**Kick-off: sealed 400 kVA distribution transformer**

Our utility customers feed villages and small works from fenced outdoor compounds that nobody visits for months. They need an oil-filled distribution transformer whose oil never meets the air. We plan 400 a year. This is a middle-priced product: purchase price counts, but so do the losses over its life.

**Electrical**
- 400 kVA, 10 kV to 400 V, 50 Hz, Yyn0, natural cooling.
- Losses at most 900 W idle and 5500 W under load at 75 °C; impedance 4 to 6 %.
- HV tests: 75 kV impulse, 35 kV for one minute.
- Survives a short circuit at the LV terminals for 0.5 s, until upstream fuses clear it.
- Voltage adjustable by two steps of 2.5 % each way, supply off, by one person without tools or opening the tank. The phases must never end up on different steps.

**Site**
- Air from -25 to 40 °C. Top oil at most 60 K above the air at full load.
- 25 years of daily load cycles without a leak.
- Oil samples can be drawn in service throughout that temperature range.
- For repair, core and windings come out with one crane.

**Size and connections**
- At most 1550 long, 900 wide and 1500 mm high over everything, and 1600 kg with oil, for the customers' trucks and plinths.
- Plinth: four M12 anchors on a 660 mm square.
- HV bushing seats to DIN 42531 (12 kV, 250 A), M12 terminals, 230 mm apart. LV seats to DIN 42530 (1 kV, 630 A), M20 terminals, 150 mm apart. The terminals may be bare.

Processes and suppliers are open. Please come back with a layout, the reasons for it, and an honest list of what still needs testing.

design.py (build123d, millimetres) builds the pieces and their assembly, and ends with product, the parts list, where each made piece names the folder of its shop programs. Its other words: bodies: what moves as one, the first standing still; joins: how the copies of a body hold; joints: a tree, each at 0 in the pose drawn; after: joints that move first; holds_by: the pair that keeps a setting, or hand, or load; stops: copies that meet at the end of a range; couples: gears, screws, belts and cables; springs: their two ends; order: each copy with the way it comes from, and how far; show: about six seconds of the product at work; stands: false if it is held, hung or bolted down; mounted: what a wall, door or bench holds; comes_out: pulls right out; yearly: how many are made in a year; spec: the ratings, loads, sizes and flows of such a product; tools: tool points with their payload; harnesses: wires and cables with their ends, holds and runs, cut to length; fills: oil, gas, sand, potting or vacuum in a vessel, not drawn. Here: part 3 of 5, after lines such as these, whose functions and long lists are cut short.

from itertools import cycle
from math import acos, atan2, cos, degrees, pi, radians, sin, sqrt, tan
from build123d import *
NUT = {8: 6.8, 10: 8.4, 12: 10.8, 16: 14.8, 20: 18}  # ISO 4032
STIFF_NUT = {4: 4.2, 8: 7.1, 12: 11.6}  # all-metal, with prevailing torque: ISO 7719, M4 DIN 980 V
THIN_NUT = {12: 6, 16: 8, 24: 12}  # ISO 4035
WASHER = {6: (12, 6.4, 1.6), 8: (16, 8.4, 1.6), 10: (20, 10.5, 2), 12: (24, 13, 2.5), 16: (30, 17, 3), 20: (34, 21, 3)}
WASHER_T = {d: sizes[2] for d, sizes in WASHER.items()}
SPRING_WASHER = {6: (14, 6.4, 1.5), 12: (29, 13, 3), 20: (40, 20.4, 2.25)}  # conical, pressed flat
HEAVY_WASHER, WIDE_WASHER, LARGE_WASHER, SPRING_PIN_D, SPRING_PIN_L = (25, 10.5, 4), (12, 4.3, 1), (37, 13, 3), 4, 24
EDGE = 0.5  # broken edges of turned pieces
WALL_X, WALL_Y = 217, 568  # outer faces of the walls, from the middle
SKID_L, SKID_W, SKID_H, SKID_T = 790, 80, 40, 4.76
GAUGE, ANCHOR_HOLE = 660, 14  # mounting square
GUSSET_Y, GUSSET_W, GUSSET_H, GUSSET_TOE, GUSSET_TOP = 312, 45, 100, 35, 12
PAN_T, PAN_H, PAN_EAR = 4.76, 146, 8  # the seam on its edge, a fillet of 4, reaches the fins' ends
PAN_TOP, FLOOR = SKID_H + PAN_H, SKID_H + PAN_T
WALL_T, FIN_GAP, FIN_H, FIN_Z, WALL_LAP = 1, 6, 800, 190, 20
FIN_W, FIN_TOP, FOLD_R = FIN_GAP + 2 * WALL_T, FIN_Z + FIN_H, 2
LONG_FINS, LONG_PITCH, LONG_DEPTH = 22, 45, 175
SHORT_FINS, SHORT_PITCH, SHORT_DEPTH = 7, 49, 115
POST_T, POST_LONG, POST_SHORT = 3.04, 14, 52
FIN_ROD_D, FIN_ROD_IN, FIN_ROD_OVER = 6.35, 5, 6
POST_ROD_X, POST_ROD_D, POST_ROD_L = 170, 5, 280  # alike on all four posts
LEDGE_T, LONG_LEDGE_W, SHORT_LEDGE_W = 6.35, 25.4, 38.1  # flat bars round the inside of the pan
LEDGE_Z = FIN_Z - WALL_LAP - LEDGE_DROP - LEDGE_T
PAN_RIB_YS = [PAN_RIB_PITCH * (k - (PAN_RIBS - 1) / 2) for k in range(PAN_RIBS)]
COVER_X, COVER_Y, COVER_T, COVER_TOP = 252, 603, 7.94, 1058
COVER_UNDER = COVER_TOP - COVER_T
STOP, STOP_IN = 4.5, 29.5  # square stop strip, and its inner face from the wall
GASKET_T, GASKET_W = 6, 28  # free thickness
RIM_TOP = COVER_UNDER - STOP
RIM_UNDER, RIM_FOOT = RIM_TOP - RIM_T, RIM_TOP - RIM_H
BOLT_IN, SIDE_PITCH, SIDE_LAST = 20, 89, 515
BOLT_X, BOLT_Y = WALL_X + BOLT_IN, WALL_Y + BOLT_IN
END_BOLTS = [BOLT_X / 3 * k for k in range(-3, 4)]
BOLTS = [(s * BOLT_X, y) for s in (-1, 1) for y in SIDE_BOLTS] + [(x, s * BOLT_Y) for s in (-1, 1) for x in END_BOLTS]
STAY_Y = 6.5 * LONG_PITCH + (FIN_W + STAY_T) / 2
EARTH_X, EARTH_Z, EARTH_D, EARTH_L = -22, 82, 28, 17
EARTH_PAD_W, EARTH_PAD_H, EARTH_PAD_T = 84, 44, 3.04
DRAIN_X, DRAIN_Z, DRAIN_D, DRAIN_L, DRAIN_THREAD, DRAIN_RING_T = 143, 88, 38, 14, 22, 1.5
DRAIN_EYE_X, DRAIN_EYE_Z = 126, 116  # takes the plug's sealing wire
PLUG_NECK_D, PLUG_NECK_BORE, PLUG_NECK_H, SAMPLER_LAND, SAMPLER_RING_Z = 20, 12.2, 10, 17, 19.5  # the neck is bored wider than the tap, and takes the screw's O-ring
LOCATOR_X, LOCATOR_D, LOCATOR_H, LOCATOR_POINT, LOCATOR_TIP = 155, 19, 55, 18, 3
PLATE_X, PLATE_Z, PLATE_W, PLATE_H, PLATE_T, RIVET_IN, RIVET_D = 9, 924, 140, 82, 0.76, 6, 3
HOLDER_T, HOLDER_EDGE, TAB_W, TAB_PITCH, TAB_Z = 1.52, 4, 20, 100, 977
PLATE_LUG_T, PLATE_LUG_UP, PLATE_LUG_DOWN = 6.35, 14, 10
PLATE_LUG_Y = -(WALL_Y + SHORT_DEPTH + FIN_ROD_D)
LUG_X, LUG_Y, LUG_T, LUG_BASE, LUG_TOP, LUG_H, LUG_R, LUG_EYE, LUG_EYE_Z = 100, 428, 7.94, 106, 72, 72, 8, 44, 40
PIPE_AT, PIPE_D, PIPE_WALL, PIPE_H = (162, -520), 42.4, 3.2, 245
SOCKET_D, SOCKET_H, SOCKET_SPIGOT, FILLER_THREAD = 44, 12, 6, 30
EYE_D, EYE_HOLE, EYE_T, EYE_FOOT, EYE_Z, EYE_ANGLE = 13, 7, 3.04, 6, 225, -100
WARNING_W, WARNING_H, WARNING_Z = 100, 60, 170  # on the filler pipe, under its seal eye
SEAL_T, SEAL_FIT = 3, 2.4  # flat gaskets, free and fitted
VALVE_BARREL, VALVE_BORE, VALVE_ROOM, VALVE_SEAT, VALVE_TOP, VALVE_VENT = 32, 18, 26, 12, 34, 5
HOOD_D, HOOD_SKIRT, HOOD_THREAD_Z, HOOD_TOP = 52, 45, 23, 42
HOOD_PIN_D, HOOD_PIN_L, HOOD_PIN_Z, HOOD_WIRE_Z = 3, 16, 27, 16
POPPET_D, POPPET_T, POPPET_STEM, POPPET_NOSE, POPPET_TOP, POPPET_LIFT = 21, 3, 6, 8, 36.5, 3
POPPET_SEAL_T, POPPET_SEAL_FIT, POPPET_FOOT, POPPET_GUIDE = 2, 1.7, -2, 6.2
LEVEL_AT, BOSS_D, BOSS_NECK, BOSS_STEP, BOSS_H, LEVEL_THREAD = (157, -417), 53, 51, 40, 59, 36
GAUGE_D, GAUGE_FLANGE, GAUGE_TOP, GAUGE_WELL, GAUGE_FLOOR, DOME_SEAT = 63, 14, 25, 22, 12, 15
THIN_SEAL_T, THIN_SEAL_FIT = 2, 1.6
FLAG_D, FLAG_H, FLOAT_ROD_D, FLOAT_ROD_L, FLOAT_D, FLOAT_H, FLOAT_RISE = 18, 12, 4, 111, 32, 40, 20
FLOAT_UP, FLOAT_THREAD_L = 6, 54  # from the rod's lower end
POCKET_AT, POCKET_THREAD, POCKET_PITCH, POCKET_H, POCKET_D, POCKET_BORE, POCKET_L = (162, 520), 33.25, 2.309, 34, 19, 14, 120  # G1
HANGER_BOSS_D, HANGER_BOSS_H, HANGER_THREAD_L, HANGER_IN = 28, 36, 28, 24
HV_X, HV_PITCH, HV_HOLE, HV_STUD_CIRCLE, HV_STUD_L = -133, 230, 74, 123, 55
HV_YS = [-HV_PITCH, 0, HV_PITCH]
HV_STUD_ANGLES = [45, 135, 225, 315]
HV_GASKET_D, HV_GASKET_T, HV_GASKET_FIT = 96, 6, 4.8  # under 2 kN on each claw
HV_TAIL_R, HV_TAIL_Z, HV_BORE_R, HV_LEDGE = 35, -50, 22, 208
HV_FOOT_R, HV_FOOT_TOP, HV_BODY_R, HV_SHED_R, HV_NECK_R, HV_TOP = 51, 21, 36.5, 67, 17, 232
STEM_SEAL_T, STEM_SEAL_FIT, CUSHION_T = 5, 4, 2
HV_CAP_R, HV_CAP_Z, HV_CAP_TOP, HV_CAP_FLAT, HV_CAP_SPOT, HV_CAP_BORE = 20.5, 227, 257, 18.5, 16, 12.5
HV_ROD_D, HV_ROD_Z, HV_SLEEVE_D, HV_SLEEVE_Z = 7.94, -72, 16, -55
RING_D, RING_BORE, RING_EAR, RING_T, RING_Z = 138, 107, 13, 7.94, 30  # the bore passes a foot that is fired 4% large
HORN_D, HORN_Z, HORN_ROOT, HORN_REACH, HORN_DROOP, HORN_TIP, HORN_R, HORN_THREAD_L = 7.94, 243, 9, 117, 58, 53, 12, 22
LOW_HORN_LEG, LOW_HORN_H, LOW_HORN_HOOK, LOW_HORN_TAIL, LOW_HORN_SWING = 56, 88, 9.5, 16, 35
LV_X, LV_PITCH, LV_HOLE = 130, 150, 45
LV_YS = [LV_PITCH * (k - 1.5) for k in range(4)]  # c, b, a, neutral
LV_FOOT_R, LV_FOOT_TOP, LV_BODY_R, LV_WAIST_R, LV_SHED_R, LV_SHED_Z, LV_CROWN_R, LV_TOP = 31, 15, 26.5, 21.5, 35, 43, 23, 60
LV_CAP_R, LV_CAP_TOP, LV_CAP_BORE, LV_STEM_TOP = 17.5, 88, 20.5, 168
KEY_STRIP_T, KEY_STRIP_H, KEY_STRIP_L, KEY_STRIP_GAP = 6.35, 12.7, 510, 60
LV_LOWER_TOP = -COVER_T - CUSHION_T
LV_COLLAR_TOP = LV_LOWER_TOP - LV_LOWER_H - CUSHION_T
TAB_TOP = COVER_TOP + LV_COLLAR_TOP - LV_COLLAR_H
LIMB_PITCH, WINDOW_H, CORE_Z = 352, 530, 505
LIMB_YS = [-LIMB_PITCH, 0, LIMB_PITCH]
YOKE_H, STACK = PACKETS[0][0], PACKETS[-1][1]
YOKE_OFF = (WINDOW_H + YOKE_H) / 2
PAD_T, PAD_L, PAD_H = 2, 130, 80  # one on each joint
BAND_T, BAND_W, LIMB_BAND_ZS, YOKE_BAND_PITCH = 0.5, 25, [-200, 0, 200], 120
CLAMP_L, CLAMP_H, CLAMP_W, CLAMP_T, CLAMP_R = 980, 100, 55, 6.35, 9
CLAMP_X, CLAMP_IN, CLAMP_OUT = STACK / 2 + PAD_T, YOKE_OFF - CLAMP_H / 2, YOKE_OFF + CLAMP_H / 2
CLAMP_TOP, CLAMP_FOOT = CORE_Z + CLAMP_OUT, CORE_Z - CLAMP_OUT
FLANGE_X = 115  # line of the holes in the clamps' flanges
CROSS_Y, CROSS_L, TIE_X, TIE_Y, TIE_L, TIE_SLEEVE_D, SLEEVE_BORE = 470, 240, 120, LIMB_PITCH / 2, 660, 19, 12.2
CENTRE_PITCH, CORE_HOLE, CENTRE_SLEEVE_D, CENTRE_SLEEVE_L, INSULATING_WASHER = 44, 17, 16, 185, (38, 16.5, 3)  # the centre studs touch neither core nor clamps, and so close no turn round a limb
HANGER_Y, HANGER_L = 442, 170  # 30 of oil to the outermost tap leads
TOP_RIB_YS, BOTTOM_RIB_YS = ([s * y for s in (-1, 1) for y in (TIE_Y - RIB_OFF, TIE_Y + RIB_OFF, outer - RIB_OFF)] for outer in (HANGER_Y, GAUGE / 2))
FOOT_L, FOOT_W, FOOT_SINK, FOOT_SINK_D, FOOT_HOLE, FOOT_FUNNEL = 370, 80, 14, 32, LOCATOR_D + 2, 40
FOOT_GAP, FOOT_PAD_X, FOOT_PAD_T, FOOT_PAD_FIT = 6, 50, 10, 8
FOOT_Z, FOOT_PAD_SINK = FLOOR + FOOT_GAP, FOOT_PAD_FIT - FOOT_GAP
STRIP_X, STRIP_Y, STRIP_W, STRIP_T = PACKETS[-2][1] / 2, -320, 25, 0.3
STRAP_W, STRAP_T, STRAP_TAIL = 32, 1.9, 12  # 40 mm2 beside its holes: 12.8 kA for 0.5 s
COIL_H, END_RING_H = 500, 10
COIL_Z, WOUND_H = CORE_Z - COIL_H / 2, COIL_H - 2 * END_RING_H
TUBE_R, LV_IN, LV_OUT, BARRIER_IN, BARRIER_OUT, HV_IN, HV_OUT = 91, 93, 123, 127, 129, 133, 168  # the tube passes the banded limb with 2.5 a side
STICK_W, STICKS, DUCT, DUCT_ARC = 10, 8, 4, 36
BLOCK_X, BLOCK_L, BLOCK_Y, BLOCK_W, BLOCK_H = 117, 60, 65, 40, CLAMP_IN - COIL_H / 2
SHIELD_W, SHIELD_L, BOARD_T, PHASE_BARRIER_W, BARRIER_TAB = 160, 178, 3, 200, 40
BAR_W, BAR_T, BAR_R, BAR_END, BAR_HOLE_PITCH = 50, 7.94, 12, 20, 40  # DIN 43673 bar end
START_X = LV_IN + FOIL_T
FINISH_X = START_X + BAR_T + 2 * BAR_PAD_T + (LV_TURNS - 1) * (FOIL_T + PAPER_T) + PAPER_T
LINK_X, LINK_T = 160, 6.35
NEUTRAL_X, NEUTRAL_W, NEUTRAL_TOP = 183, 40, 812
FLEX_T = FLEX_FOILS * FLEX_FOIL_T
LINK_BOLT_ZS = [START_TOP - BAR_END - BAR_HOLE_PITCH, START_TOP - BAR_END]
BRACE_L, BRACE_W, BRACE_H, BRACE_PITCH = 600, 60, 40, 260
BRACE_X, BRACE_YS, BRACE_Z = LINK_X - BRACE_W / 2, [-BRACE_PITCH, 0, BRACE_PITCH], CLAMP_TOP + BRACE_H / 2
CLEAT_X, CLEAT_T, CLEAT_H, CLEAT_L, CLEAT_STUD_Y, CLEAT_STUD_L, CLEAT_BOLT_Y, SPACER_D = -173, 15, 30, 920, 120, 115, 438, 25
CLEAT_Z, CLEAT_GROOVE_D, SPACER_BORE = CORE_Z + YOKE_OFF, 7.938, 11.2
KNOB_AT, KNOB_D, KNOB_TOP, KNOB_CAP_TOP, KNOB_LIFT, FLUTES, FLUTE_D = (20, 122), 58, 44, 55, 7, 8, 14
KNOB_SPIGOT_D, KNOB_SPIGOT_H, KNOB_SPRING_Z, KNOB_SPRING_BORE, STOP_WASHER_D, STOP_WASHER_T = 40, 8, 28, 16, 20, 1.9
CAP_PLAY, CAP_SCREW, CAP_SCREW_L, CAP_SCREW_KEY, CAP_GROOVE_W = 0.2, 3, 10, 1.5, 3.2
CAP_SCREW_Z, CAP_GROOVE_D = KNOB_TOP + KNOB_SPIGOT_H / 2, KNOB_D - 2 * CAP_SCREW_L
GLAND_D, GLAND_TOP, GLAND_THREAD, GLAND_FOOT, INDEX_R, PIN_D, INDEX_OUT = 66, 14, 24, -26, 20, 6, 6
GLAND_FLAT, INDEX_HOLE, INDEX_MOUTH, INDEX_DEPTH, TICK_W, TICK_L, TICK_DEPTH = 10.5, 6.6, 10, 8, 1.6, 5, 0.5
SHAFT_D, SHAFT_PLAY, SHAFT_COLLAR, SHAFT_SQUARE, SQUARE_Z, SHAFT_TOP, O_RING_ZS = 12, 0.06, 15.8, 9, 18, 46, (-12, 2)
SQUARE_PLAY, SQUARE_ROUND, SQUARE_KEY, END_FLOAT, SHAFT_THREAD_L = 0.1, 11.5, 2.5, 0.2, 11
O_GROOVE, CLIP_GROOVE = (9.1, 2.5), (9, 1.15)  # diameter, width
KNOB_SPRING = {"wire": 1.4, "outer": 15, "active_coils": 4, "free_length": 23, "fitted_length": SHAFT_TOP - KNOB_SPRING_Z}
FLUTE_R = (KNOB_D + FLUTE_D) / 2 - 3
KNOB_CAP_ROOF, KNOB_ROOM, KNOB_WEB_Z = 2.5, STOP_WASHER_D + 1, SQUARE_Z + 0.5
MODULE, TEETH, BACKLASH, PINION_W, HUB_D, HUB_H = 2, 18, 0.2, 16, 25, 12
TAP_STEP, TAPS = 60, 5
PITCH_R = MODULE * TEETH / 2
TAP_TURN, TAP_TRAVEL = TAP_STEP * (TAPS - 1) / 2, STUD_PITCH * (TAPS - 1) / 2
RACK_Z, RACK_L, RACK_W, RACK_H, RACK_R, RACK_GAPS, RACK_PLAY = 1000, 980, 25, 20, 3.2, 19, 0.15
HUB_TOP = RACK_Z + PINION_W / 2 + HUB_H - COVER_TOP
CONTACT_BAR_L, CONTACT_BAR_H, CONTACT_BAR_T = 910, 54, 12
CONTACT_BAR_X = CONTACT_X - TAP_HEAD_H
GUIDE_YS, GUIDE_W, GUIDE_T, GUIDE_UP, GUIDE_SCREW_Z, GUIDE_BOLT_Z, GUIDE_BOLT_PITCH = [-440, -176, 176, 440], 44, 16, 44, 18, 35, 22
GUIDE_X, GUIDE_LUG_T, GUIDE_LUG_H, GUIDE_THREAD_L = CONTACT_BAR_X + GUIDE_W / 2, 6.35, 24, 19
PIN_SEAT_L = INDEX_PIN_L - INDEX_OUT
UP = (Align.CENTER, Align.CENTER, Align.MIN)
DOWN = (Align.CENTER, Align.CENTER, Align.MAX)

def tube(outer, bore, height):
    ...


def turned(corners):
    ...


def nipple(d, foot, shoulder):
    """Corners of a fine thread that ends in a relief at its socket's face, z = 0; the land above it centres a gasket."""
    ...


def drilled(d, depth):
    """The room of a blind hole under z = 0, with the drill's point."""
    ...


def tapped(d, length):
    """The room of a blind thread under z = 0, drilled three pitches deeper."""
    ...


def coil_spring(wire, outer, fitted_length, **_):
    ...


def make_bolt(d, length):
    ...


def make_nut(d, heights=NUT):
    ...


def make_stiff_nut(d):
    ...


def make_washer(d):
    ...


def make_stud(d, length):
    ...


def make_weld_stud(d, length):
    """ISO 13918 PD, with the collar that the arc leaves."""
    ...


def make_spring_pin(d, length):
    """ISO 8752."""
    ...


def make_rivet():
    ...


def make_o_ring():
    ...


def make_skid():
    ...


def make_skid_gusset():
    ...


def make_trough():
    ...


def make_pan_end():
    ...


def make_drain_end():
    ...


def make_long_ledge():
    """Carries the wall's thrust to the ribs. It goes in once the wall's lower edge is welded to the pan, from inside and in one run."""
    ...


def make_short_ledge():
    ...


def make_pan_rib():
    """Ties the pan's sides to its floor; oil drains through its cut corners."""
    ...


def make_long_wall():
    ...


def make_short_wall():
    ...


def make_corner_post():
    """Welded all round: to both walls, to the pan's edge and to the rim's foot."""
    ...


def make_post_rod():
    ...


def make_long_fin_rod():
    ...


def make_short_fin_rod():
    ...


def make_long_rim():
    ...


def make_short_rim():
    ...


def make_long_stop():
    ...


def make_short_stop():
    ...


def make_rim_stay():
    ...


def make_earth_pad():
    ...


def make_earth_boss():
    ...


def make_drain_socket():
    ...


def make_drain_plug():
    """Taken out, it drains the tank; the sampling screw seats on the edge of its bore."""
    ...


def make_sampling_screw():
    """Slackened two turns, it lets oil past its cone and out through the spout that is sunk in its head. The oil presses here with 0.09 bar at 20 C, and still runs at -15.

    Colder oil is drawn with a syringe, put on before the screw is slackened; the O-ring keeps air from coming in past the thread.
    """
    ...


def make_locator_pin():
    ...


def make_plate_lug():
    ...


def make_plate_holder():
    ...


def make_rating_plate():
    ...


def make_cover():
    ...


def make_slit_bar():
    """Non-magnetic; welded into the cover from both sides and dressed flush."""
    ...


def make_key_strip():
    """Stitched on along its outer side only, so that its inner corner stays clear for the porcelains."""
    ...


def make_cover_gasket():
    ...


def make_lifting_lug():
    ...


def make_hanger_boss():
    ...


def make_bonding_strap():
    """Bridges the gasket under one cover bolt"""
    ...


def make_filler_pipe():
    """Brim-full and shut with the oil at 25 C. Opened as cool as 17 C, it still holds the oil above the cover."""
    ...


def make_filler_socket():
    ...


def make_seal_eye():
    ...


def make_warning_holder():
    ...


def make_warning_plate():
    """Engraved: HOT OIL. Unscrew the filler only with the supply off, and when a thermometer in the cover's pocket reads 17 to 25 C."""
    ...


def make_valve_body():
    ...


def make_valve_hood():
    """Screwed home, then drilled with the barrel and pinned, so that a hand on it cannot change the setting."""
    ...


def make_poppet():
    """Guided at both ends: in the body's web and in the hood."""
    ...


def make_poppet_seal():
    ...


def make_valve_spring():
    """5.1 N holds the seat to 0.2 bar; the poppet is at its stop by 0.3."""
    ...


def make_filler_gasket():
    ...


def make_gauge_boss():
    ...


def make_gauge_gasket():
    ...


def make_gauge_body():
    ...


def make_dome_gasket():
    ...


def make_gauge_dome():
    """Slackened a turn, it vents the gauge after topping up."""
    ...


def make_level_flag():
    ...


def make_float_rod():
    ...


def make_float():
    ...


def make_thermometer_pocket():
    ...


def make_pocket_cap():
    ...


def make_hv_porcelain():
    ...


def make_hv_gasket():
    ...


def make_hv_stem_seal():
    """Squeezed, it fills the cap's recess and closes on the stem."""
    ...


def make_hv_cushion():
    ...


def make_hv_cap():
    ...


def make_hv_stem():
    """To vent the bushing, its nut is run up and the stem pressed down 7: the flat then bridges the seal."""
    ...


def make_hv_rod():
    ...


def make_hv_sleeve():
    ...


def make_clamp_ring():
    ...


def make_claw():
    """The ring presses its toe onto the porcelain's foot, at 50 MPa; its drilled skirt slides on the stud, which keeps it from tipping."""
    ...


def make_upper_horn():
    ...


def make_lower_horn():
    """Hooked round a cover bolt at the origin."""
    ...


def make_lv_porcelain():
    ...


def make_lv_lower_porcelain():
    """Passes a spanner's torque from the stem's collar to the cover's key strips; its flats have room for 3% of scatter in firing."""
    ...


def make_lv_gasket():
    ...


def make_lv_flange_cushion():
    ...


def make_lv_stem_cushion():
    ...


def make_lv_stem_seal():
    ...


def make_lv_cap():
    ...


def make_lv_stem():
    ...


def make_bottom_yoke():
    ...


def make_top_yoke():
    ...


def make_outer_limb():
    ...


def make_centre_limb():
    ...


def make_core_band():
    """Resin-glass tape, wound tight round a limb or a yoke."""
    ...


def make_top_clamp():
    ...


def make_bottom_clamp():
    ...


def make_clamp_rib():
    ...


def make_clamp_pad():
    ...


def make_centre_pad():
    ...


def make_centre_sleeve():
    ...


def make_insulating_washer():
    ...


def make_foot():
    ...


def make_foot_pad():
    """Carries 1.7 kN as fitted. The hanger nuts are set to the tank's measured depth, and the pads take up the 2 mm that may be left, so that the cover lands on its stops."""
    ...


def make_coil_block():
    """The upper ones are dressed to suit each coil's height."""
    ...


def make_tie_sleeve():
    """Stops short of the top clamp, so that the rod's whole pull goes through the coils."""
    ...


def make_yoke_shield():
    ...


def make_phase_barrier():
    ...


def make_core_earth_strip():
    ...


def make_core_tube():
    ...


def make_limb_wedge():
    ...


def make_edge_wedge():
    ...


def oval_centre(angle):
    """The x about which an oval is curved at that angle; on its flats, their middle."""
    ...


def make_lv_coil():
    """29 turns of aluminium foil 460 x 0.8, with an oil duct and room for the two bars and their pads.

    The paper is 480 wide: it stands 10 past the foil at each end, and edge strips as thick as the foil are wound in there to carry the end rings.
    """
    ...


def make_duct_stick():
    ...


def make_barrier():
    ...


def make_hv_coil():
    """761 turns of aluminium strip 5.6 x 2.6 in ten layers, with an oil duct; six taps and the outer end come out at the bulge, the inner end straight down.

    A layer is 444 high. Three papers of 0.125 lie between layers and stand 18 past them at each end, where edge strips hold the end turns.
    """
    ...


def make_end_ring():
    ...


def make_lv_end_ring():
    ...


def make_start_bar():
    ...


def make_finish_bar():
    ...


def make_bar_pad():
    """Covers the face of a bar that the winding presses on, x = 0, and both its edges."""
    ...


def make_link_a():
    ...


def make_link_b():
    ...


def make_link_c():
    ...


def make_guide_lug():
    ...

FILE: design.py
def make_pinion():
    base, root, tip = PITCH_R * cos(radians(20)), PITCH_R - 1.25 * MODULE, PITCH_R + MODULE

    def flank(radius, side):
        involute = [tan(a) - a for a in (radians(20), acos(min(1, base / radius)))]
        angle = (pi * MODULE / 2 - BACKLASH) / (2 * PITCH_R) + involute[0] - involute[1]
        return radius * cos(angle), side * radius * sin(angle)

    with BuildSketch() as tooth:
        with BuildLine():
            for side in (-1, 1):
                Spline(*[flank(base + (tip - base) * k / 4, side) for k in range(5)])
            ThreePointArc(flank(tip, -1), (tip, 0), flank(tip, 1))
            Polyline(flank(base, 1), flank(root - 1, 1), flank(root - 1, -1), flank(base, -1))
        make_face()
    with BuildPart() as part:
        with BuildSketch():
            Circle(root)
            with PolarLocations(0, TEETH):
                add(tooth.sketch)
        extrude(amount=PINION_W / 2, both=True)
        Cylinder(HUB_D / 2, PINION_W / 2 + HUB_H, align=UP)
        Hole(SHAFT_D / 2)
        with Locations(Plane.XZ), Locations((0, (PINION_W + HUB_H) / 2)):
            Hole(SPRING_PIN_D / 2)
    return part.part


def keyed_square(size):
    """One corner is cut off, so that the knob goes on one way only."""
    h = size / 2
    return [(h, h), (-h, h), (-h, SQUARE_KEY - h), (SQUARE_KEY - h, -h), (h, -h)]


def make_tap_shaft():
    r, foot, collar, neck = (SHAFT_D - SHAFT_PLAY) / 2, HUB_TOP - HUB_H - PINION_W, SHAFT_COLLAR / 2, SQUARE_ROUND / 2
    with BuildPart() as part:
        add(turned([(0, foot), (r, foot, EDGE, chamfer), (r, HUB_TOP), (collar, HUB_TOP), (collar, GLAND_FOOT - END_FLOAT), (r, GLAND_FOOT - END_FLOAT),
                    (r, SQUARE_Z - 1.5), (neck, SQUARE_Z), (neck, SHAFT_TOP, EDGE, chamfer), (0, SHAFT_TOP)]))
        with BuildSketch(Plane.XY.offset(SQUARE_Z)):
            Circle(collar)
            Polygon(*keyed_square(SHAFT_SQUARE - SQUARE_PLAY), align=None, mode=Mode.SUBTRACT)
        extrude(amount=SHAFT_TOP - SQUARE_Z, mode=Mode.SUBTRACT)
        with Locations(*[(0, 0, z - O_GROOVE[1] / 2) for z in O_RING_ZS]):  # O-rings, squeezed 19%
            add(tube(SHAFT_COLLAR, *O_GROOVE), mode=Mode.SUBTRACT)
        with Locations((0, 0, GLAND_TOP)):  # DIN 6799 groove
            add(tube(SHAFT_COLLAR, *CLIP_GROOVE), mode=Mode.SUBTRACT)
        with Locations((0, 0, SHAFT_TOP)):
            add(tapped(5, SHAFT_THREAD_L), mode=Mode.SUBTRACT)
        with Locations(Plane.XZ), Locations((0, HUB_TOP - HUB_H / 2)):
            Hole(SPRING_PIN_D / 2)
    return part.part


def make_gland():
    r, bore = GLAND_D / 2, SHAFT_D / 2
    with BuildPart() as part:
        add(turned([(bore + 0.6, GLAND_FOOT), *nipple(GLAND_THREAD, GLAND_FOOT, THIN_SEAL_FIT), (r, THIN_SEAL_FIT, EDGE, chamfer), (r, GLAND_TOP, EDGE, chamfer), (bore, GLAND_TOP), (bore, GLAND_FOOT + 2)]))
        with Locations((0, GLAND_FLAT)):  # keyed in the cover, so that the index stays true
            Box(GLAND_THREAD, GLAND_FLAT, -GLAND_FOOT, align=(Align.CENTER, Align.MIN, Align.MAX), mode=Mode.SUBTRACT)
        with Locations((0, 0, GLAND_TOP)):
            with PolarLocations(INDEX_R, TAPS, -TAP_TURN, TAPS * TAP_STEP):
                add(drilled(INDEX_HOLE, INDEX_DEPTH), mode=Mode.SUBTRACT)
                Cone(0, INDEX_MOUTH / 2, INDEX_MOUTH / 2, align=DOWN, mode=Mode.SUBTRACT)  # leads the pin in
        with BuildSketch(Plane.XY.offset(GLAND_TOP)):  # a tick for each tap
            with PolarLocations(r, TAPS, -TAP_TURN, TAPS * TAP_STEP):
                SlotOverall(2 * TICK_L, TICK_W)
        extrude(amount=-TICK_DEPTH, mode=Mode.SUBTRACT)
    return part.part


def make_gland_gasket():
    return tube(44, GLAND_THREAD, THIN_SEAL_T)


def make_tap_knob():
    r, spigot, step, room = KNOB_D / 2, (KNOB_SPIGOT_D - CAP_PLAY) / 2, SHAFT_TOP - KNOB_LIFT, KNOB_ROOM / 2
    top, well = KNOB_TOP + KNOB_SPIGOT_H, KNOB_SPRING_BORE / 2
    with BuildPart() as part:
        add(turned([(room, GLAND_TOP), (r, GLAND_TOP), (r, KNOB_TOP), (spigot, KNOB_TOP), (spigot, top - 1), (spigot - EDGE, top), (room, top), (room, step),
                    (well, step), (well, KNOB_SPRING_Z), (0, KNOB_SPRING_Z), (0, KNOB_WEB_Z), (room, KNOB_WEB_Z)]))
        with BuildSketch():
            Polygon(*keyed_square(SHAFT_SQUARE), align=None)
            with PolarLocations(FLUTE_R, FLUTES, 180 / FLUTES):
                Circle(FLUTE_D / 2)
            with Locations((r, 0)):  # index line
                Rectangle(2 * TICK_DEPTH, TICK_W)
        extrude(amount=KNOB_CAP_TOP, mode=Mode.SUBTRACT)
        with Locations((INDEX_R, 0, GLAND_TOP)):  # the index pin is driven down to the floor
            Cylinder(PIN_D / 2, PIN_SEAT_L, align=UP, mode=Mode.SUBTRACT)
        with Locations((0, 0, CAP_SCREW_Z - CAP_GROOVE_W / 2)):  # takes the tip of the cap's screw
            add(tube(KNOB_D, CAP_GROOVE_D, CAP_GROOVE_W), mode=Mode.SUBTRACT)
    return part.part


def make_knob_cap():
    r, bore = KNOB_D / 2, KNOB_SPIGOT_D / 2
    with BuildPart() as part:
        add(turned([(bore, KNOB_TOP, EDGE, chamfer), (r, KNOB_TOP), (r, KNOB_CAP_TOP, 4), (0, KNOB_CAP_TOP), (0, KNOB_CAP_TOP - KNOB_CAP_ROOF), (bore, KNOB_CAP_TOP - KNOB_CAP_ROOF)]))
        with Locations(Plane((0, 0, CAP_SCREW_Z), z_dir=(0, 1, 0))):
            Cylinder(CAP_SCREW / 2, KNOB_D, align=UP, mode=Mode.SUBTRACT)
    return part.part


def make_knob_spring():
    """17 N seated, 40 N lifted."""
    return coil_spring(**KNOB_SPRING)


def make_stop_washer():
    return tube(STOP_WASHER_D, 5.3, STOP_WASHER_T)


# ================================================================ places
FLIP, TO_FRONT, TO_BACK, TO_LV, TO_HV = Rot(180, 0, 0), Rot(90, 0, 0), Rot(-90, 0, 0), Rot(0, 90, 0), Rot(0, -90, 0)
SIDES = (-1, 1)
HALF_TURNS = [Rot(0, 0, 180), Rot(0, 0, 0)]
HV_AT = [Pos(HV_X, y, COVER_TOP) for y in HV_YS]
HV_STUD_AT = [at * Rot(0, 0, a) * Pos(HV_STUD_CIRCLE / 2, 0, 0) for at in HV_AT for a in HV_STUD_ANGLES]
LV_AT = [Pos(LV_X, y, COVER_TOP) for y in LV_YS]
COIL_AT = [Pos(0, y, COIL_Z) for y in LIMB_YS]
VALVE_Z, LEVEL_Z = COVER_TOP + PIPE_H + SOCKET_H, COVER_TOP + BOSS_H
VALVE, LEVEL, KNOB = Pos(*PIPE_AT, VALVE_Z), Pos(*LEVEL_AT, LEVEL_Z), Pos(*KNOB_AT, COVER_TOP)
FRONT = -WALL_Y - PAN_T
EARTH, DRAIN = Pos(EARTH_X, FRONT - EARTH_PAD_T, EARTH_Z) * TO_FRONT, Pos(DRAIN_X, FRONT, DRAIN_Z) * TO_FRONT
EYE_SEATS = [Pos(*PIPE_AT, COVER_TOP + EYE_Z) * Rot(0, 0, EYE_ANGLE) * Pos(PIPE_D / 2, 0), Pos(DRAIN_EYE_X, FRONT, DRAIN_EYE_Z) * Rot(0, 0, -90)]
PLATE = Pos(PLATE_X, PLATE_LUG_Y - PLATE_LUG_T, PLATE_Z) * TO_FRONT
WARNING = Pos(PIPE_AT[0], PIPE_AT[1] - PIPE_D / 2, COVER_TOP + WARNING_Z) * TO_FRONT
TAB_AT = [PLATE * Pos(s * TAB_PITCH / 2, TAB_Z - PLATE_Z) for s in SIDES]
HORN_BOLTS, STRAP_BOLT = [(-BOLT_X, 3 * SIDE_PITCH * k) for k in (-1, 0, 1)], (END_BOLTS[4], BOLT_Y)
PLAIN_BOLTS = [b for b in BOLTS if b not in HORN_BOLTS]
PACKING = {b: STRAP_T if b == STRAP_BOLT else 0 for b in BOLTS}
HORN_AIM = degrees(atan2(LOW_HORN_HOOK, LOW_HORN_LEG))
FLAG_Z = GAUGE_FLOOR
FLOAT_ROD_Z = FLAG_Z + FLAG_H - FLOAT_ROD_L
FLOAT = LEVEL * Pos(0, 0, FLOAT_ROD_Z + FLOAT_UP)
FLOAT_SEATS = [FLOAT * Pos(0, 0, FLOAT_H), FLOAT * FLIP]
CROSS_AT = [(y, CORE_Z + s * YOKE_OFF) for s in SIDES for y in (-CROSS_Y, CROSS_Y)]
CROSS_SEATS = [Pos(s * (CLAMP_X + CLAMP_T), y, z) * Rot(0, s * 90, 0) for y, z in CROSS_AT for s in SIDES]
YOKE_AT = [Pos(0, 0, CORE_Z + s * YOKE_OFF) for s in SIDES]
CENTRE_AT = [at * Pos(0, s * CENTRE_PITCH / 2) for at in YOKE_AT for s in SIDES]
CENTRE_SEATS = [at * turn * Pos(0, 0, CLAMP_X + CLAMP_T + INSULATING_WASHER[2]) for at in CENTRE_AT for turn in (TO_HV, TO_LV)]
BOTTOM_CLAMP_AT, TOP_CLAMP_AT = ([at * turn * Pos(CLAMP_X, 0) * over for turn in HALF_TURNS] for at, over in zip(YOKE_AT, (FLIP, Rot())))
CLAMP_RIB_AT = [at * Pos(0, y) for clamps, ys in ((BOTTOM_CLAMP_AT, BOTTOM_RIB_YS), (TOP_CLAMP_AT, TOP_RIB_YS)) for at in clamps for y in ys]
WINDOW_AT = [Pos(0, s * LIMB_PITCH / 2, CORE_Z) for s in SIDES]
LIMB_BAND_AT = [Pos(0, y, CORE_Z + z) for y in LIMB_YS for z in LIMB_BAND_ZS]
YOKE_BAND_AT = [at * Pos(0, s * YOKE_BAND_PITCH / 2, sz * YOKE_OFF) * TO_FRONT for sz in SIDES for at in WINDOW_AT for s in SIDES]
TIE_AT, HANGER_AT, FOOT_AT = ([(sx * x, sy * y) for sx in SIDES for sy in SIDES] for x, y in ((TIE_X, TIE_Y), (FLANGE_X, HANGER_Y), (FLANGE_X, GAUGE / 2)))
TIE_SEATS = [Pos(x, y, CORE_Z + s * (CLAMP_IN + CLAMP_T)) * turn for s, turn in ((-1, FLIP), (1, Rot())) for x, y in TIE_AT]
HANGER_SEATS = [Pos(x, y, z) * turn for z, turn in ((CLAMP_TOP, Rot()), (CLAMP_TOP - CLAMP_T, FLIP)) for x, y in HANGER_AT]
BAR_LAPS = [*((LINK_X, y, LINK_T) for y in LIMB_YS), (NEUTRAL_X + BAR_T / 2, LV_YS[3], FLEX_T)]  # where copper lies on aluminium, and how thick
BAR_BOLT_AT = [Pos(x + copper, y, z) * TO_LV for x, y, copper in BAR_LAPS for z in LINK_BOLT_ZS]
BAR_NUT_AT = [Pos(x - BAR_T, y, z) * TO_HV for x, y, _ in BAR_LAPS for z in LINK_BOLT_ZS]
BRACE_HEADS, LINK_HEADS = [Pos(TIE_X, s * TIE_Y, CLAMP_TOP + BRACE_H) for s in SIDES], [Pos(LINK_X + LINK_T, y, BRACE_Z) * TO_LV for y in BRACE_YS]
BRACE_SEATS, LINK_SEATS = ([at * Pos(0, 0, -grip) * FLIP for at in heads] for heads, grip in ((BRACE_HEADS, BRACE_H + CLAMP_T), (LINK_HEADS, LINK_T + BRACE_W)))
CLEAT_SEATS = [Pos(CLEAT_X - CLEAT_T, s * y, CLEAT_Z) * TO_HV for y in (CLEAT_STUD_Y, CLEAT_BOLT_Y) for s in SIDES]
CLEAT_HEADS = [Pos(CLEAT_X + CLEAT_T, s * CLEAT_BOLT_Y, CLEAT_Z) * TO_LV for s in SIDES]
CONTACT_SEATS = [Pos(CONTACT_BAR_X - CONTACT_BAR_T, y, RACK_Z + s * GUIDE_SCREW_Z) * TO_HV for y in GUIDE_YS for s in SIDES]
GUIDE_SEATS = [Pos(GUIDE_X + s * GUIDE_BOLT_PITCH / 2, y + GUIDE_T / 2, RACK_Z + GUIDE_BOLT_Z) * TO_BACK for y in GUIDE_YS for s in SIDES]
STICK_ANGLES = [360 / STICKS * (k + 0.5) for k in range(STICKS)]
ROD_ZS = (FIN_Z + FIN_ROD_IN, FIN_TOP - FIN_ROD_IN)


def up(z):
    return Pos(0, 0, z)


if __name__ == "__main__":
    washer = {d: make_washer(d) for d in WASHER}
    nut = {d: make_nut(d) for d in NUT}
    stiff_nut = {d: make_stiff_nut(d) for d in STIFF_NUT}
    thin_nut = {d: make_nut(d, THIN_NUT) for d in THIN_NUT}

    def at_each(piece, places):
        return [place * piece for place in places]

    assembly = Compound(children=[
        *at_each(make_skid(), [Pos(0, s * GAUGE / 2) for s in SIDES]),  # Skid
        up(SKID_H) * make_trough(),  # Trough-1
        *at_each(make_skid_gusset(), [turn * Pos(WALL_X + PAN_T, s * GUSSET_Y, SKID_H) for turn in HALF_TURNS for s in SIDES]),  # Skid gusset
        Pos(0, WALL_Y + PAN_T, SKID_H) * TO_FRONT * make_pan_end(),  # Pan end-1
        Pos(0, -WALL_Y, SKID_H) * TO_FRONT * make_drain_end(),  # Drain end-1
        *at_each(make_locator_pin(), [Pos(sx * LOCATOR_X, sy * GAUGE / 2, FLOOR) for sx in SIDES for sy in SIDES]),  # Locator pin
        *at_each(make_pan_rib(), [Pos(0, y, FLOOR) for y in PAN_RIB_YS]),  # Pan rib
        *at_each(make_long_ledge(), [Pos(s * (WALL_X - LONG_LEDGE_W / 2), 0, LEDGE_Z) for s in SIDES]),  # Long ledge
        *at_each(make_short_ledge(), [Pos(0, s * (WALL_Y - SHORT_LEDGE_W / 2), LEDGE_Z) for s in SIDES]),  # Short ledge
        *at_each(make_long_wall(), [turn * Pos(WALL_X, 0, FIN_Z + FIN_H / 2) * Rot(0, 0, -90) for turn in HALF_TURNS]),  # Long wall
        *at_each(make_short_wall(), [turn * Pos(0, WALL_Y, FIN_Z + FIN_H / 2) for turn in HALF_TURNS]),  # Short wall
        *at_each(make_corner_post(), [up((PAN_TOP + RIM_FOOT) / 2) * turn * over * Pos(WALL_X, WALL_Y) for turn in HALF_TURNS for over in (Rot(), FLIP)]),  # Corner post
        *at_each(make_post_rod(), [turn * Pos(POST_ROD_X, s * (WALL_Y + POST_T + POST_ROD_D / 2), FIN_Z + FIN_H / 2) * Rot(0, 0, -90 * s) for turn in HALF_TURNS for s in (1, -1)]),  # Post rod
        *at_each(make_long_fin_rod(), [Pos(s * (WALL_X + LONG_DEPTH + FIN_ROD_D / 2), 0, z) * TO_FRONT for s in SIDES for z in ROD_ZS]),  # Long fin rod
        *at_each(make_short_fin_rod(), [Pos(0, s * (WALL_Y + SHORT_DEPTH + FIN_ROD_D / 2), z) * TO_LV for s in SIDES for z in ROD_ZS]),  # Short fin rod
        *at_each(make_long_rim(), [turn * Pos(WALL_X, 0, RIM_TOP) * Rot(0, 0, -90) for turn in HALF_TURNS]),  # Long rim
        *at_each(make_short_rim(), [turn * Pos(0, WALL_Y, RIM_TOP) for turn in HALF_TURNS]),  # Short rim
        *at_each(make_long_stop(), [Pos(s * (WALL_X + STOP_IN + STOP / 2), 0, RIM_TOP) for s in SIDES]),  # Long stop
        *at_each(make_short_stop(), [Pos(0, s * (WALL_Y + STOP_IN + STOP / 2), RIM_TOP) for s in SIDES]),  # Short stop
        *at_each(make_rim_stay(), [turn * Pos(WALL_X, s * STAY_Y, RIM_UNDER) for turn in HALF_TURNS for s in SIDES]),  # Rim stay
        Pos(0, FRONT, EARTH_Z) * TO_FRONT * make_earth_pad(),  # Earth pad-1
        EARTH * make_earth_boss(),  # Earth boss-1
        *at_each(washer[12], [EARTH * up(EARTH_L + k * WASHER_T[12]) for k in range(2)]),  # Earth washer
        EARTH * up(EARTH_L + 2 * WASHER_T[12]) * make_bolt(12, 20),  # Earth bolt-1
        DRAIN * make_drain_socket(),  # Drain socket-1
        DRAIN * up(DRAIN_L) * tube(27, 22.2, DRAIN_RING_T),  # Drain ring-1
        DRAIN * up(DRAIN_L) * make_drain_plug(),  # Drain plug-1
        DRAIN * up(DRAIN_L) * make_sampling_screw(),  # Sampling screw-1
        DRAIN * up(DRAIN_L + SAMPLER_RING_Z) * make_o_ring(),  # Sampler O-ring-1
        *at_each(make_plate_lug(), [at * up(-PLATE_LUG_T) for at in TAB_AT]),  # Plate lug

        PLATE * make_plate_holder(),  # Plate holder-1
        PLATE * up(HOLDER_T) * make_rating_plate(),  # Rating plate-1
        *at_each(make_rivet(), [PLATE * Pos(sx * (PLATE_W / 2 - RIVET_IN), sy * (PLATE_H / 2 - RIVET_IN), HOLDER_T + PLATE_T) for sx in SIDES for sy in SIDES]),  # Plate rivet
        *at_each(washer[6], [at * up(HOLDER_T) for at in TAB_AT]),  # Plate washer
        *at_each(make_bolt(6, 10), [at * up(HOLDER_T + WASHER_T[6]) for at in TAB_AT]),  # Plate screw

        up(RIM_TOP + (STOP - GASKET_T) / 2) * make_cover_gasket(),  # Cover gasket-1
        up(COVER_UNDER) * make_cover(),  # Cover-1
        *at_each(make_slit_bar(), [Pos(LV_X, y + LV_PITCH / 2, COVER_UNDER) for y in LV_YS[:-1]]),  # Slit bar
        *at_each(make_key_strip(), [Pos(LV_X + s * (KEY_STRIP_GAP + KEY_STRIP_T) / 2, 0, COVER_UNDER) for s in SIDES]),  # Key strip
        *at_each(make_lifting_lug(), [Pos(sx * LUG_X, sy * LUG_Y, COVER_TOP) * Rot(0, 0, 90) * TO_FRONT for sx in SIDES for sy in SIDES]),  # Lifting lug
        *at_each(make_hanger_boss(), [Pos(x, y, COVER_UNDER - HANGER_BOSS_H) for x, y in HANGER_AT]),  # Hanger boss
        *at_each(make_guide_lug(), [Pos(GUIDE_X, y - (GUIDE_T + GUIDE_LUG_T) / 2, COVER_UNDER) for y in GUIDE_YS]),  # Guide lug
        Pos(*STRAP_BOLT, COVER_TOP) * make_bonding_strap(),  # Bonding strap-1
        *at_each(washer[10], [Pos(*b, COVER_TOP + PACKING[b]) for b in PLAIN_BOLTS]),  # Cover washer
        *at_each(make_bolt(10, 35), [Pos(*b, COVER_TOP + WASHER_T[10]) for b in PLAIN_BOLTS if b != STRAP_BOLT]),  # Cover bolt
        Pos(*STRAP_BOLT, COVER_TOP + STRAP_T + WASHER_T[10]) * make_bolt(10, 40),  # Strap bolt-1
        *at_each(washer[10], [Pos(*b, RIM_UNDER - PACKING[b]) * FLIP for b in BOLTS]),  # Rim washer
        *at_each(nut[10], [Pos(*b, RIM_UNDER - PACKING[b] - WASHER_T[10]) * FLIP for b in BOLTS]),  # Cover nut
        *at_each(make_lower_horn(), [Pos(*b, COVER_TOP) * Rot(0, 0, HORN_AIM + k * LOW_HORN_SWING) for k, b in enumerate(HORN_BOLTS, -1)]),  # Lower horn
        *at_each(tube(*HEAVY_WASHER), [Pos(*b, COVER_TOP + HORN_D) for b in HORN_BOLTS]),  # Horn washer
        *at_each(make_bolt(10, 45), [Pos(*b, COVER_TOP + HORN_D + HEAVY_WASHER[2]) for b in HORN_BOLTS]),  # Horn bolt

        Pos(*PIPE_AT, COVER_TOP) * make_filler_pipe(),  # Filler pipe-1
        VALVE * up(-SOCKET_H) * make_filler_socket(),  # Filler socket-1
        WARNING * make_warning_holder(),  # Warning holder-1
        WARNING * up(HOLDER_T) * make_warning_plate(),  # Warning plate-1
        *at_each(make_rivet(), [WARNING * Pos(sx * (WARNING_W / 2 - RIVET_IN), sy * (WARNING_H / 2 - RIVET_IN), HOLDER_T + PLATE_T) for sx in SIDES for sy in SIDES]),  # Plate rivet
        *at_each(make_seal_eye(), [at * Pos(EYE_FOOT, EYE_T / 2) * TO_FRONT for at in EYE_SEATS]),  # Seal eye
        VALVE * up((SEAL_FIT - SEAL_T) / 2) * make_filler_gasket(),  # Filler gasket-1
        VALVE * make_valve_body(),  # Valve body-1
        VALVE * make_poppet(),  # Poppet-1
        VALVE * up(VALVE_SEAT + POPPET_SEAL_FIT - POPPET_SEAL_T) * make_poppet_seal(),  # Poppet seal-1
        VALVE * up(VALVE_SEAT + POPPET_SEAL_FIT + POPPET_T) * make_valve_spring(),  # Valve spring-1
        VALVE * make_valve_hood(),  # Valve hood-1
        VALVE * Pos(0, HOOD_D / 2, HOOD_PIN_Z) * TO_BACK * make_spring_pin(HOOD_PIN_D, HOOD_PIN_L),  # Hood pin-1
        LEVEL * up(-BOSS_H) * make_gauge_boss(),  # Gauge boss-1
        LEVEL * up((SEAL_FIT - SEAL_T) / 2) * make_gauge_gasket(),  # Gauge gasket-1
        LEVEL * make_gauge_body(),  # Gauge body-1
        LEVEL * up(DOME_SEAT + (THIN_SEAL_FIT - THIN_SEAL_T) / 2) * make_dome_gasket(),  # Dome gasket-1
        LEVEL * make_gauge_dome(),  # Gauge dome-1
        LEVEL * up(FLAG_Z) * make_level_flag(),  # Level flag-1
        LEVEL * up(FLOAT_ROD_Z) * make_float_rod(),  # Float rod-1
        FLOAT * make_float(),  # Float-1
        *at_each(tube(*WIDE_WASHER), FLOAT_SEATS),  # Float washer
        *at_each(stiff_nut[4], [at * up(WIDE_WASHER[2]) for at in FLOAT_SEATS]),  # Float nut
        Pos(*POCKET_AT, COVER_TOP) * make_thermometer_pocket(),  # Thermometer pocket-1
        Pos(*POCKET_AT, COVER_TOP + POCKET_H) * make_pocket_cap(),  # Pocket cap-1

        *at_each(make_weld_stud(10, HV_STUD_L), [at * up(HV_STUD_L) for at in HV_STUD_AT]),  # Flange stud
        *at_each(make_hv_gasket(), [at * up((HV_GASKET_FIT - HV_GASKET_T) / 2) for at in HV_AT]),  # HV gasket
        *at_each(make_hv_porcelain(), HV_AT),  # HV porcelain
        *at_each(make_clamp_ring(), [at * up(RING_Z) for at in HV_AT]),  # Clamp ring
        *at_each(make_claw(), [at * Rot(0, 0, a) for at in HV_AT for a in HV_STUD_ANGLES]),  # Claw
        *at_each(washer[10], [at * up(RING_Z + RING_T) for at in HV_STUD_AT]),  # Flange washer
        *at_each(nut[10], [at * up(RING_Z + RING_T + WASHER_T[10]) for at in HV_STUD_AT]),  # Flange nut
        *at_each(make_hv_stem(), HV_AT),  # HV stem
        *at_each(make_hv_rod(), [at * up(HV_ROD_Z) for at in HV_AT]),  # HV rod
        *at_each(make_hv_sleeve(), [at * up(HV_SLEEVE_Z) for at in HV_AT]),  # HV sleeve
        *at_each(make_hv_cushion(), [at * up(HV_LEDGE - CUSHION_T) for at in HV_AT]),  # HV cushion
        *at_each(make_hv_stem_seal(), [at * up(HV_TOP + (STEM_SEAL_FIT - STEM_SEAL_T) / 2) for at in HV_AT]),  # HV stem seal
        *at_each(make_hv_cap(), HV_AT),  # HV cap
        *at_each(nut[12], [at * up(HV_CAP_TOP + z) for z in (0, NUT[12] + 2 * WASHER_T[12]) for at in HV_AT]),  # HV nut
        *at_each(washer[12], [at * up(HV_CAP_TOP + NUT[12] + k * WASHER_T[12]) for k in range(2) for at in HV_AT]),  # HV washer
        *at_each(thin_nut[12], [at * up(HV_CAP_TOP + 2 * (NUT[12] + WASHER_T[12])) for at in HV_AT]),  # HV lock nut
        *at_each(make_upper_horn(), [at * up(HORN_Z) for at in HV_AT]),  # Upper horn
        *at_each(nut[8], [at * Pos(-HV_CAP_FLAT, 0, HORN_Z) * TO_HV for at in HV_AT]),  # Horn nut

        *at_each(make_lv_gasket(), [at * up((SEAL_FIT - SEAL_T) / 2) for at in LV_AT]),  # LV gasket
        *at_each(make_lv_porcelain(), LV_AT),  # LV porcelain
        *at_each(make_lv_flange_cushion(), [at * up(LV_LOWER_TOP) for at in LV_AT]),  # LV flange cushion
        *at_each(make_lv_lower_porcelain(), [at * up(LV_LOWER_TOP) for at in LV_AT]),  # LV lower porcelain
        *at_each(make_lv_stem_cushion(), [at * up(LV_COLLAR_TOP) for at in LV_AT]),  # LV stem cushion
        *at_each(make_lv_stem(), LV_AT),  # LV stem
        *at_each(make_lv_stem_seal(), [at * up(LV_TOP + (STEM_SEAL_FIT - STEM_SEAL_T) / 2) for at in LV_AT]),  # LV stem seal
        *at_each(make_lv_cap(), LV_AT),  # LV cap
        *at_each(nut[20], [at * up(LV_CAP_TOP + z) * Rot(0, 0, a) for z, a in ((0, 0), (NUT[20], 30), (2 * (NUT[20] + WASHER_T[20]), 0)) for at in LV_AT]),  # LV nut
        *at_each(washer[20], [at * up(LV_CAP_TOP + 2 * NUT[20] + k * WASHER_T[20]) for k in range(2) for at in LV_AT]),  # LV washer
        *at_each(washer[20], [Pos(LV_X, y, TAB_TOP - FLEX_T) * FLIP for y in LV_YS]),  # LV washer
        *at_each(tube(*SPRING_WASHER[20]), [Pos(LV_X, y, TAB_TOP - FLEX_T - WASHER_T[20]) * FLIP for y in LV_YS]),  # LV spring washer
        *at_each(nut[20], [Pos(LV_X, y, TAB_TOP - FLEX_T - WASHER_T[20] - SPRING_WASHER[20][2]) * FLIP for y in LV_YS]),  # LV nut

        up(CORE_Z - YOKE_OFF) * make_bottom_yoke(),  # Bottom yoke-1
        up(CORE_Z + YOKE_OFF) * make_top_yoke(),  # Top yoke-1
        *at_each(make_outer_limb(), [turn * Pos(0, LIMB_PITCH, CORE_Z) for turn in HALF_TURNS]),  # Outer limb
        up(CORE_Z) * make_centre_limb(),  # Centre limb-1
        *at_each(make_core_band(), LIMB_BAND_AT + YOKE_BAND_AT),  # Core band
        *at_each(make_clamp_pad(), [at * Pos(-PAD_T / 2, y) for at in BOTTOM_CLAMP_AT + TOP_CLAMP_AT for y in (-LIMB_PITCH, LIMB_PITCH)]),  # Clamp pad
        *at_each(make_centre_pad(), [at * Pos(-PAD_T / 2, 0) for at in BOTTOM_CLAMP_AT + TOP_CLAMP_AT]),  # Centre pad
        *at_each(make_bottom_clamp(), BOTTOM_CLAMP_AT),  # Bottom clamp
        *at_each(make_top_clamp(), TOP_CLAMP_AT),  # Top clamp
        *at_each(make_clamp_rib(), CLAMP_RIB_AT),  # Clamp rib
        *at_each(make_stud(12, CROSS_L), [Pos(CROSS_L / 2, y, z) * TO_LV for y, z in CROSS_AT]),  # Cross stud
        *at_each(washer[12], CROSS_SEATS),  # Cross washer
        *at_each(nut[12], [at * up(WASHER_T[12]) for at in CROSS_SEATS]),  # Cross nut
        *at_each(thin_nut[12], [at * up(WASHER_T[12] + NUT[12]) for at in CROSS_SEATS]),  # Cross lock nut
        *at_each(make_centre_sleeve(), [at * TO_LV * up(-CENTRE_SLEEVE_L / 2) for at in CENTRE_AT]),  # Centre sleeve
        *at_each(make_stud(12, CROSS_L), [at * TO_LV * up(CROSS_L / 2) for at in CENTRE_AT]),  # Centre stud
        *at_each(make_insulating_washer(), [at * FLIP for at in CENTRE_SEATS]),  # Insulating washer
        *at_each(tube(*LARGE_WASHER), CENTRE_SEATS),  # Centre washer
        *at_each(nut[12], [at * up(LARGE_WASHER[2]) for at in CENTRE_SEATS]),  # Centre nut
        *at_each(thin_nut[12], [at * up(LARGE_WASHER[2] + NUT[12]) for at in CENTRE_SEATS]),  # Centre lock nut
        *at_each(make_foot(), [Pos(0, s * GAUGE / 2, FOOT_Z) for s in SIDES]),  # Foot
        *at_each(make_foot_pad(), [Pos(sx * FOOT_PAD_X, sy * GAUGE / 2, FLOOR + FOOT_PAD_FIT / 2) for sy in SIDES for sx in SIDES]),  # Foot pad
        *at_each(washer[12], [Pos(x, y, z) for z in (FOOT_Z + FOOT_SINK - WASHER_T[12], CLAMP_FOOT + CLAMP_T) for x, y in FOOT_AT]),  # Foot washer
        *at_each(make_bolt(12, 65), [Pos(x, y, FOOT_Z + FOOT_SINK - WASHER_T[12]) * FLIP for x, y in FOOT_AT]),  # Foot bolt
        *at_each(stiff_nut[12], [Pos(x, y, CLAMP_FOOT + CLAMP_T + WASHER_T[12]) for x, y in FOOT_AT]),  # Foot nut
        *at_each(make_stud(12, TIE_L), [Pos(x, y, CORE_Z + TIE_L / 2) for x, y in TIE_AT]),  # Tie rod
        *at_each(make_tie_sleeve(), [Pos(x, y, CORE_Z - CLAMP_IN) for x, y in TIE_AT]),  # Tie sleeve
        *at_each(washer[12], TIE_SEATS),  # Tie washer
        *at_each(nut[12], [at * up(WASHER_T[12]) for at in TIE_SEATS]),  # Tie nut
        *at_each(thin_nut[12], [at * up(WASHER_T[12] + NUT[12]) for at in TIE_SEATS]),  # Tie lock nut
        *at_each(make_stud(16, HANGER_L), [Pos(x, y, COVER_UNDER - HANGER_BOSS_H + HANGER_IN) for x, y in HANGER_AT]),  # Hanger
        *at_each(washer[16], HANGER_SEATS),  # Hanger washer
        *at_each(nut[16], [at * up(WASHER_T[16]) for at in HANGER_SEATS]),  # Hanger nut
        *at_each(thin_nut[16], [at * up(WASHER_T[16] + NUT[16]) for at in HANGER_SEATS[len(HANGER_AT):]]),  # Hanger lock nut
        *at_each(make_coil_block(), [Pos(sx * BLOCK_X, y + sy * BLOCK_Y, CORE_Z + sz * (COIL_H + BLOCK_H) / 2) for sz in SIDES for sx in SIDES for y in LIMB_YS for sy in SIDES]),  # Coil block
        *at_each(make_yoke_shield(), [at * up(s * ((WINDOW_H - BOARD_T) / 2 - BAND_T)) for s in SIDES for at in WINDOW_AT]),  # Yoke shield
        *at_each(make_phase_barrier(), WINDOW_AT),  # Phase barrier
        Pos(STRIP_X, STRIP_Y, CLAMP_TOP) * make_core_earth_strip(),  # Core earth strip-1
        *at_each(washer[8], [Pos(FLANGE_X, STRIP_Y, z) for z in (CLAMP_TOP + STRIP_T, CLAMP_TOP - CLAMP_T - WASHER_T[8])]),  # Strip washer
        Pos(FLANGE_X, STRIP_Y, CLAMP_TOP + STRIP_T + WASHER_T[8]) * make_bolt(8, 20),  # Strip bolt-1
        Pos(FLANGE_X, STRIP_Y, CLAMP_TOP - CLAMP_T - WASHER_T[8]) * FLIP * stiff_nut[8],  # Strip nut-1

        *at_each(make_core_tube(), COIL_AT),  # Core tube
        *at_each(make_limb_wedge(), [at * turn * Pos(STACK / 2 + BAND_T, 0) for at in COIL_AT for turn in HALF_TURNS]),  # Limb wedge
        *at_each(make_edge_wedge(), [at * turn * Rot(0, 0, 90) * Pos(YOKE_H / 2 + BAND_T, 0) for at in COIL_AT for turn in HALF_TURNS]),  # Edge wedge
        *at_each(make_lv_coil(), [at * up(END_RING_H) for at in COIL_AT]),  # LV coil
        *at_each(make_lv_end_ring(), [at * up(z) for at in COIL_AT for z in (0, COIL_H - END_RING_H)]),  # LV end ring
        *at_each(make_start_bar(), COIL_AT),  # Start bar
        *at_each(make_finish_bar(), COIL_AT),  # Finish bar
        *at_each(make_bar_pad(), [at * face * up(END_RING_H) for at in COIL_AT for face in (Pos(START_X + BAR_T, 0), Pos(FINISH_X, 0) * Rot(0, 0, 180))]),  # Bar pad
        *at_each(make_duct_stick(), [at * Pos(oval_centre(a), 0) * Rot(0, 0, a) * Pos(r, 0) for at in COIL_AT for r in (LV_OUT, BARRIER_OUT) for a in STICK_ANGLES]),  # Duct stick
        *at_each(make_barrier(), COIL_AT),  # Barrier
        *at_each(make_hv_coil(), [at * up(END_RING_H) for at in COIL_AT]),  # HV coil
        *at_each(make_end_ring(), [at * up(z) for at in COIL_AT for z in (0, COIL_H - END_RING_H)]),  # End ring
        Pos(LINK_X, LIMB_YS[2], BRACE_Z) * make_link_a(),  # Link a-1
        Pos(LINK_X, LIMB_YS[1], BRACE_Z) * make_link_b(),  # Link b-1
        Pos(LINK_X, LIMB_YS[0], BRACE_Z) * make_link_c(),  # Link c-1
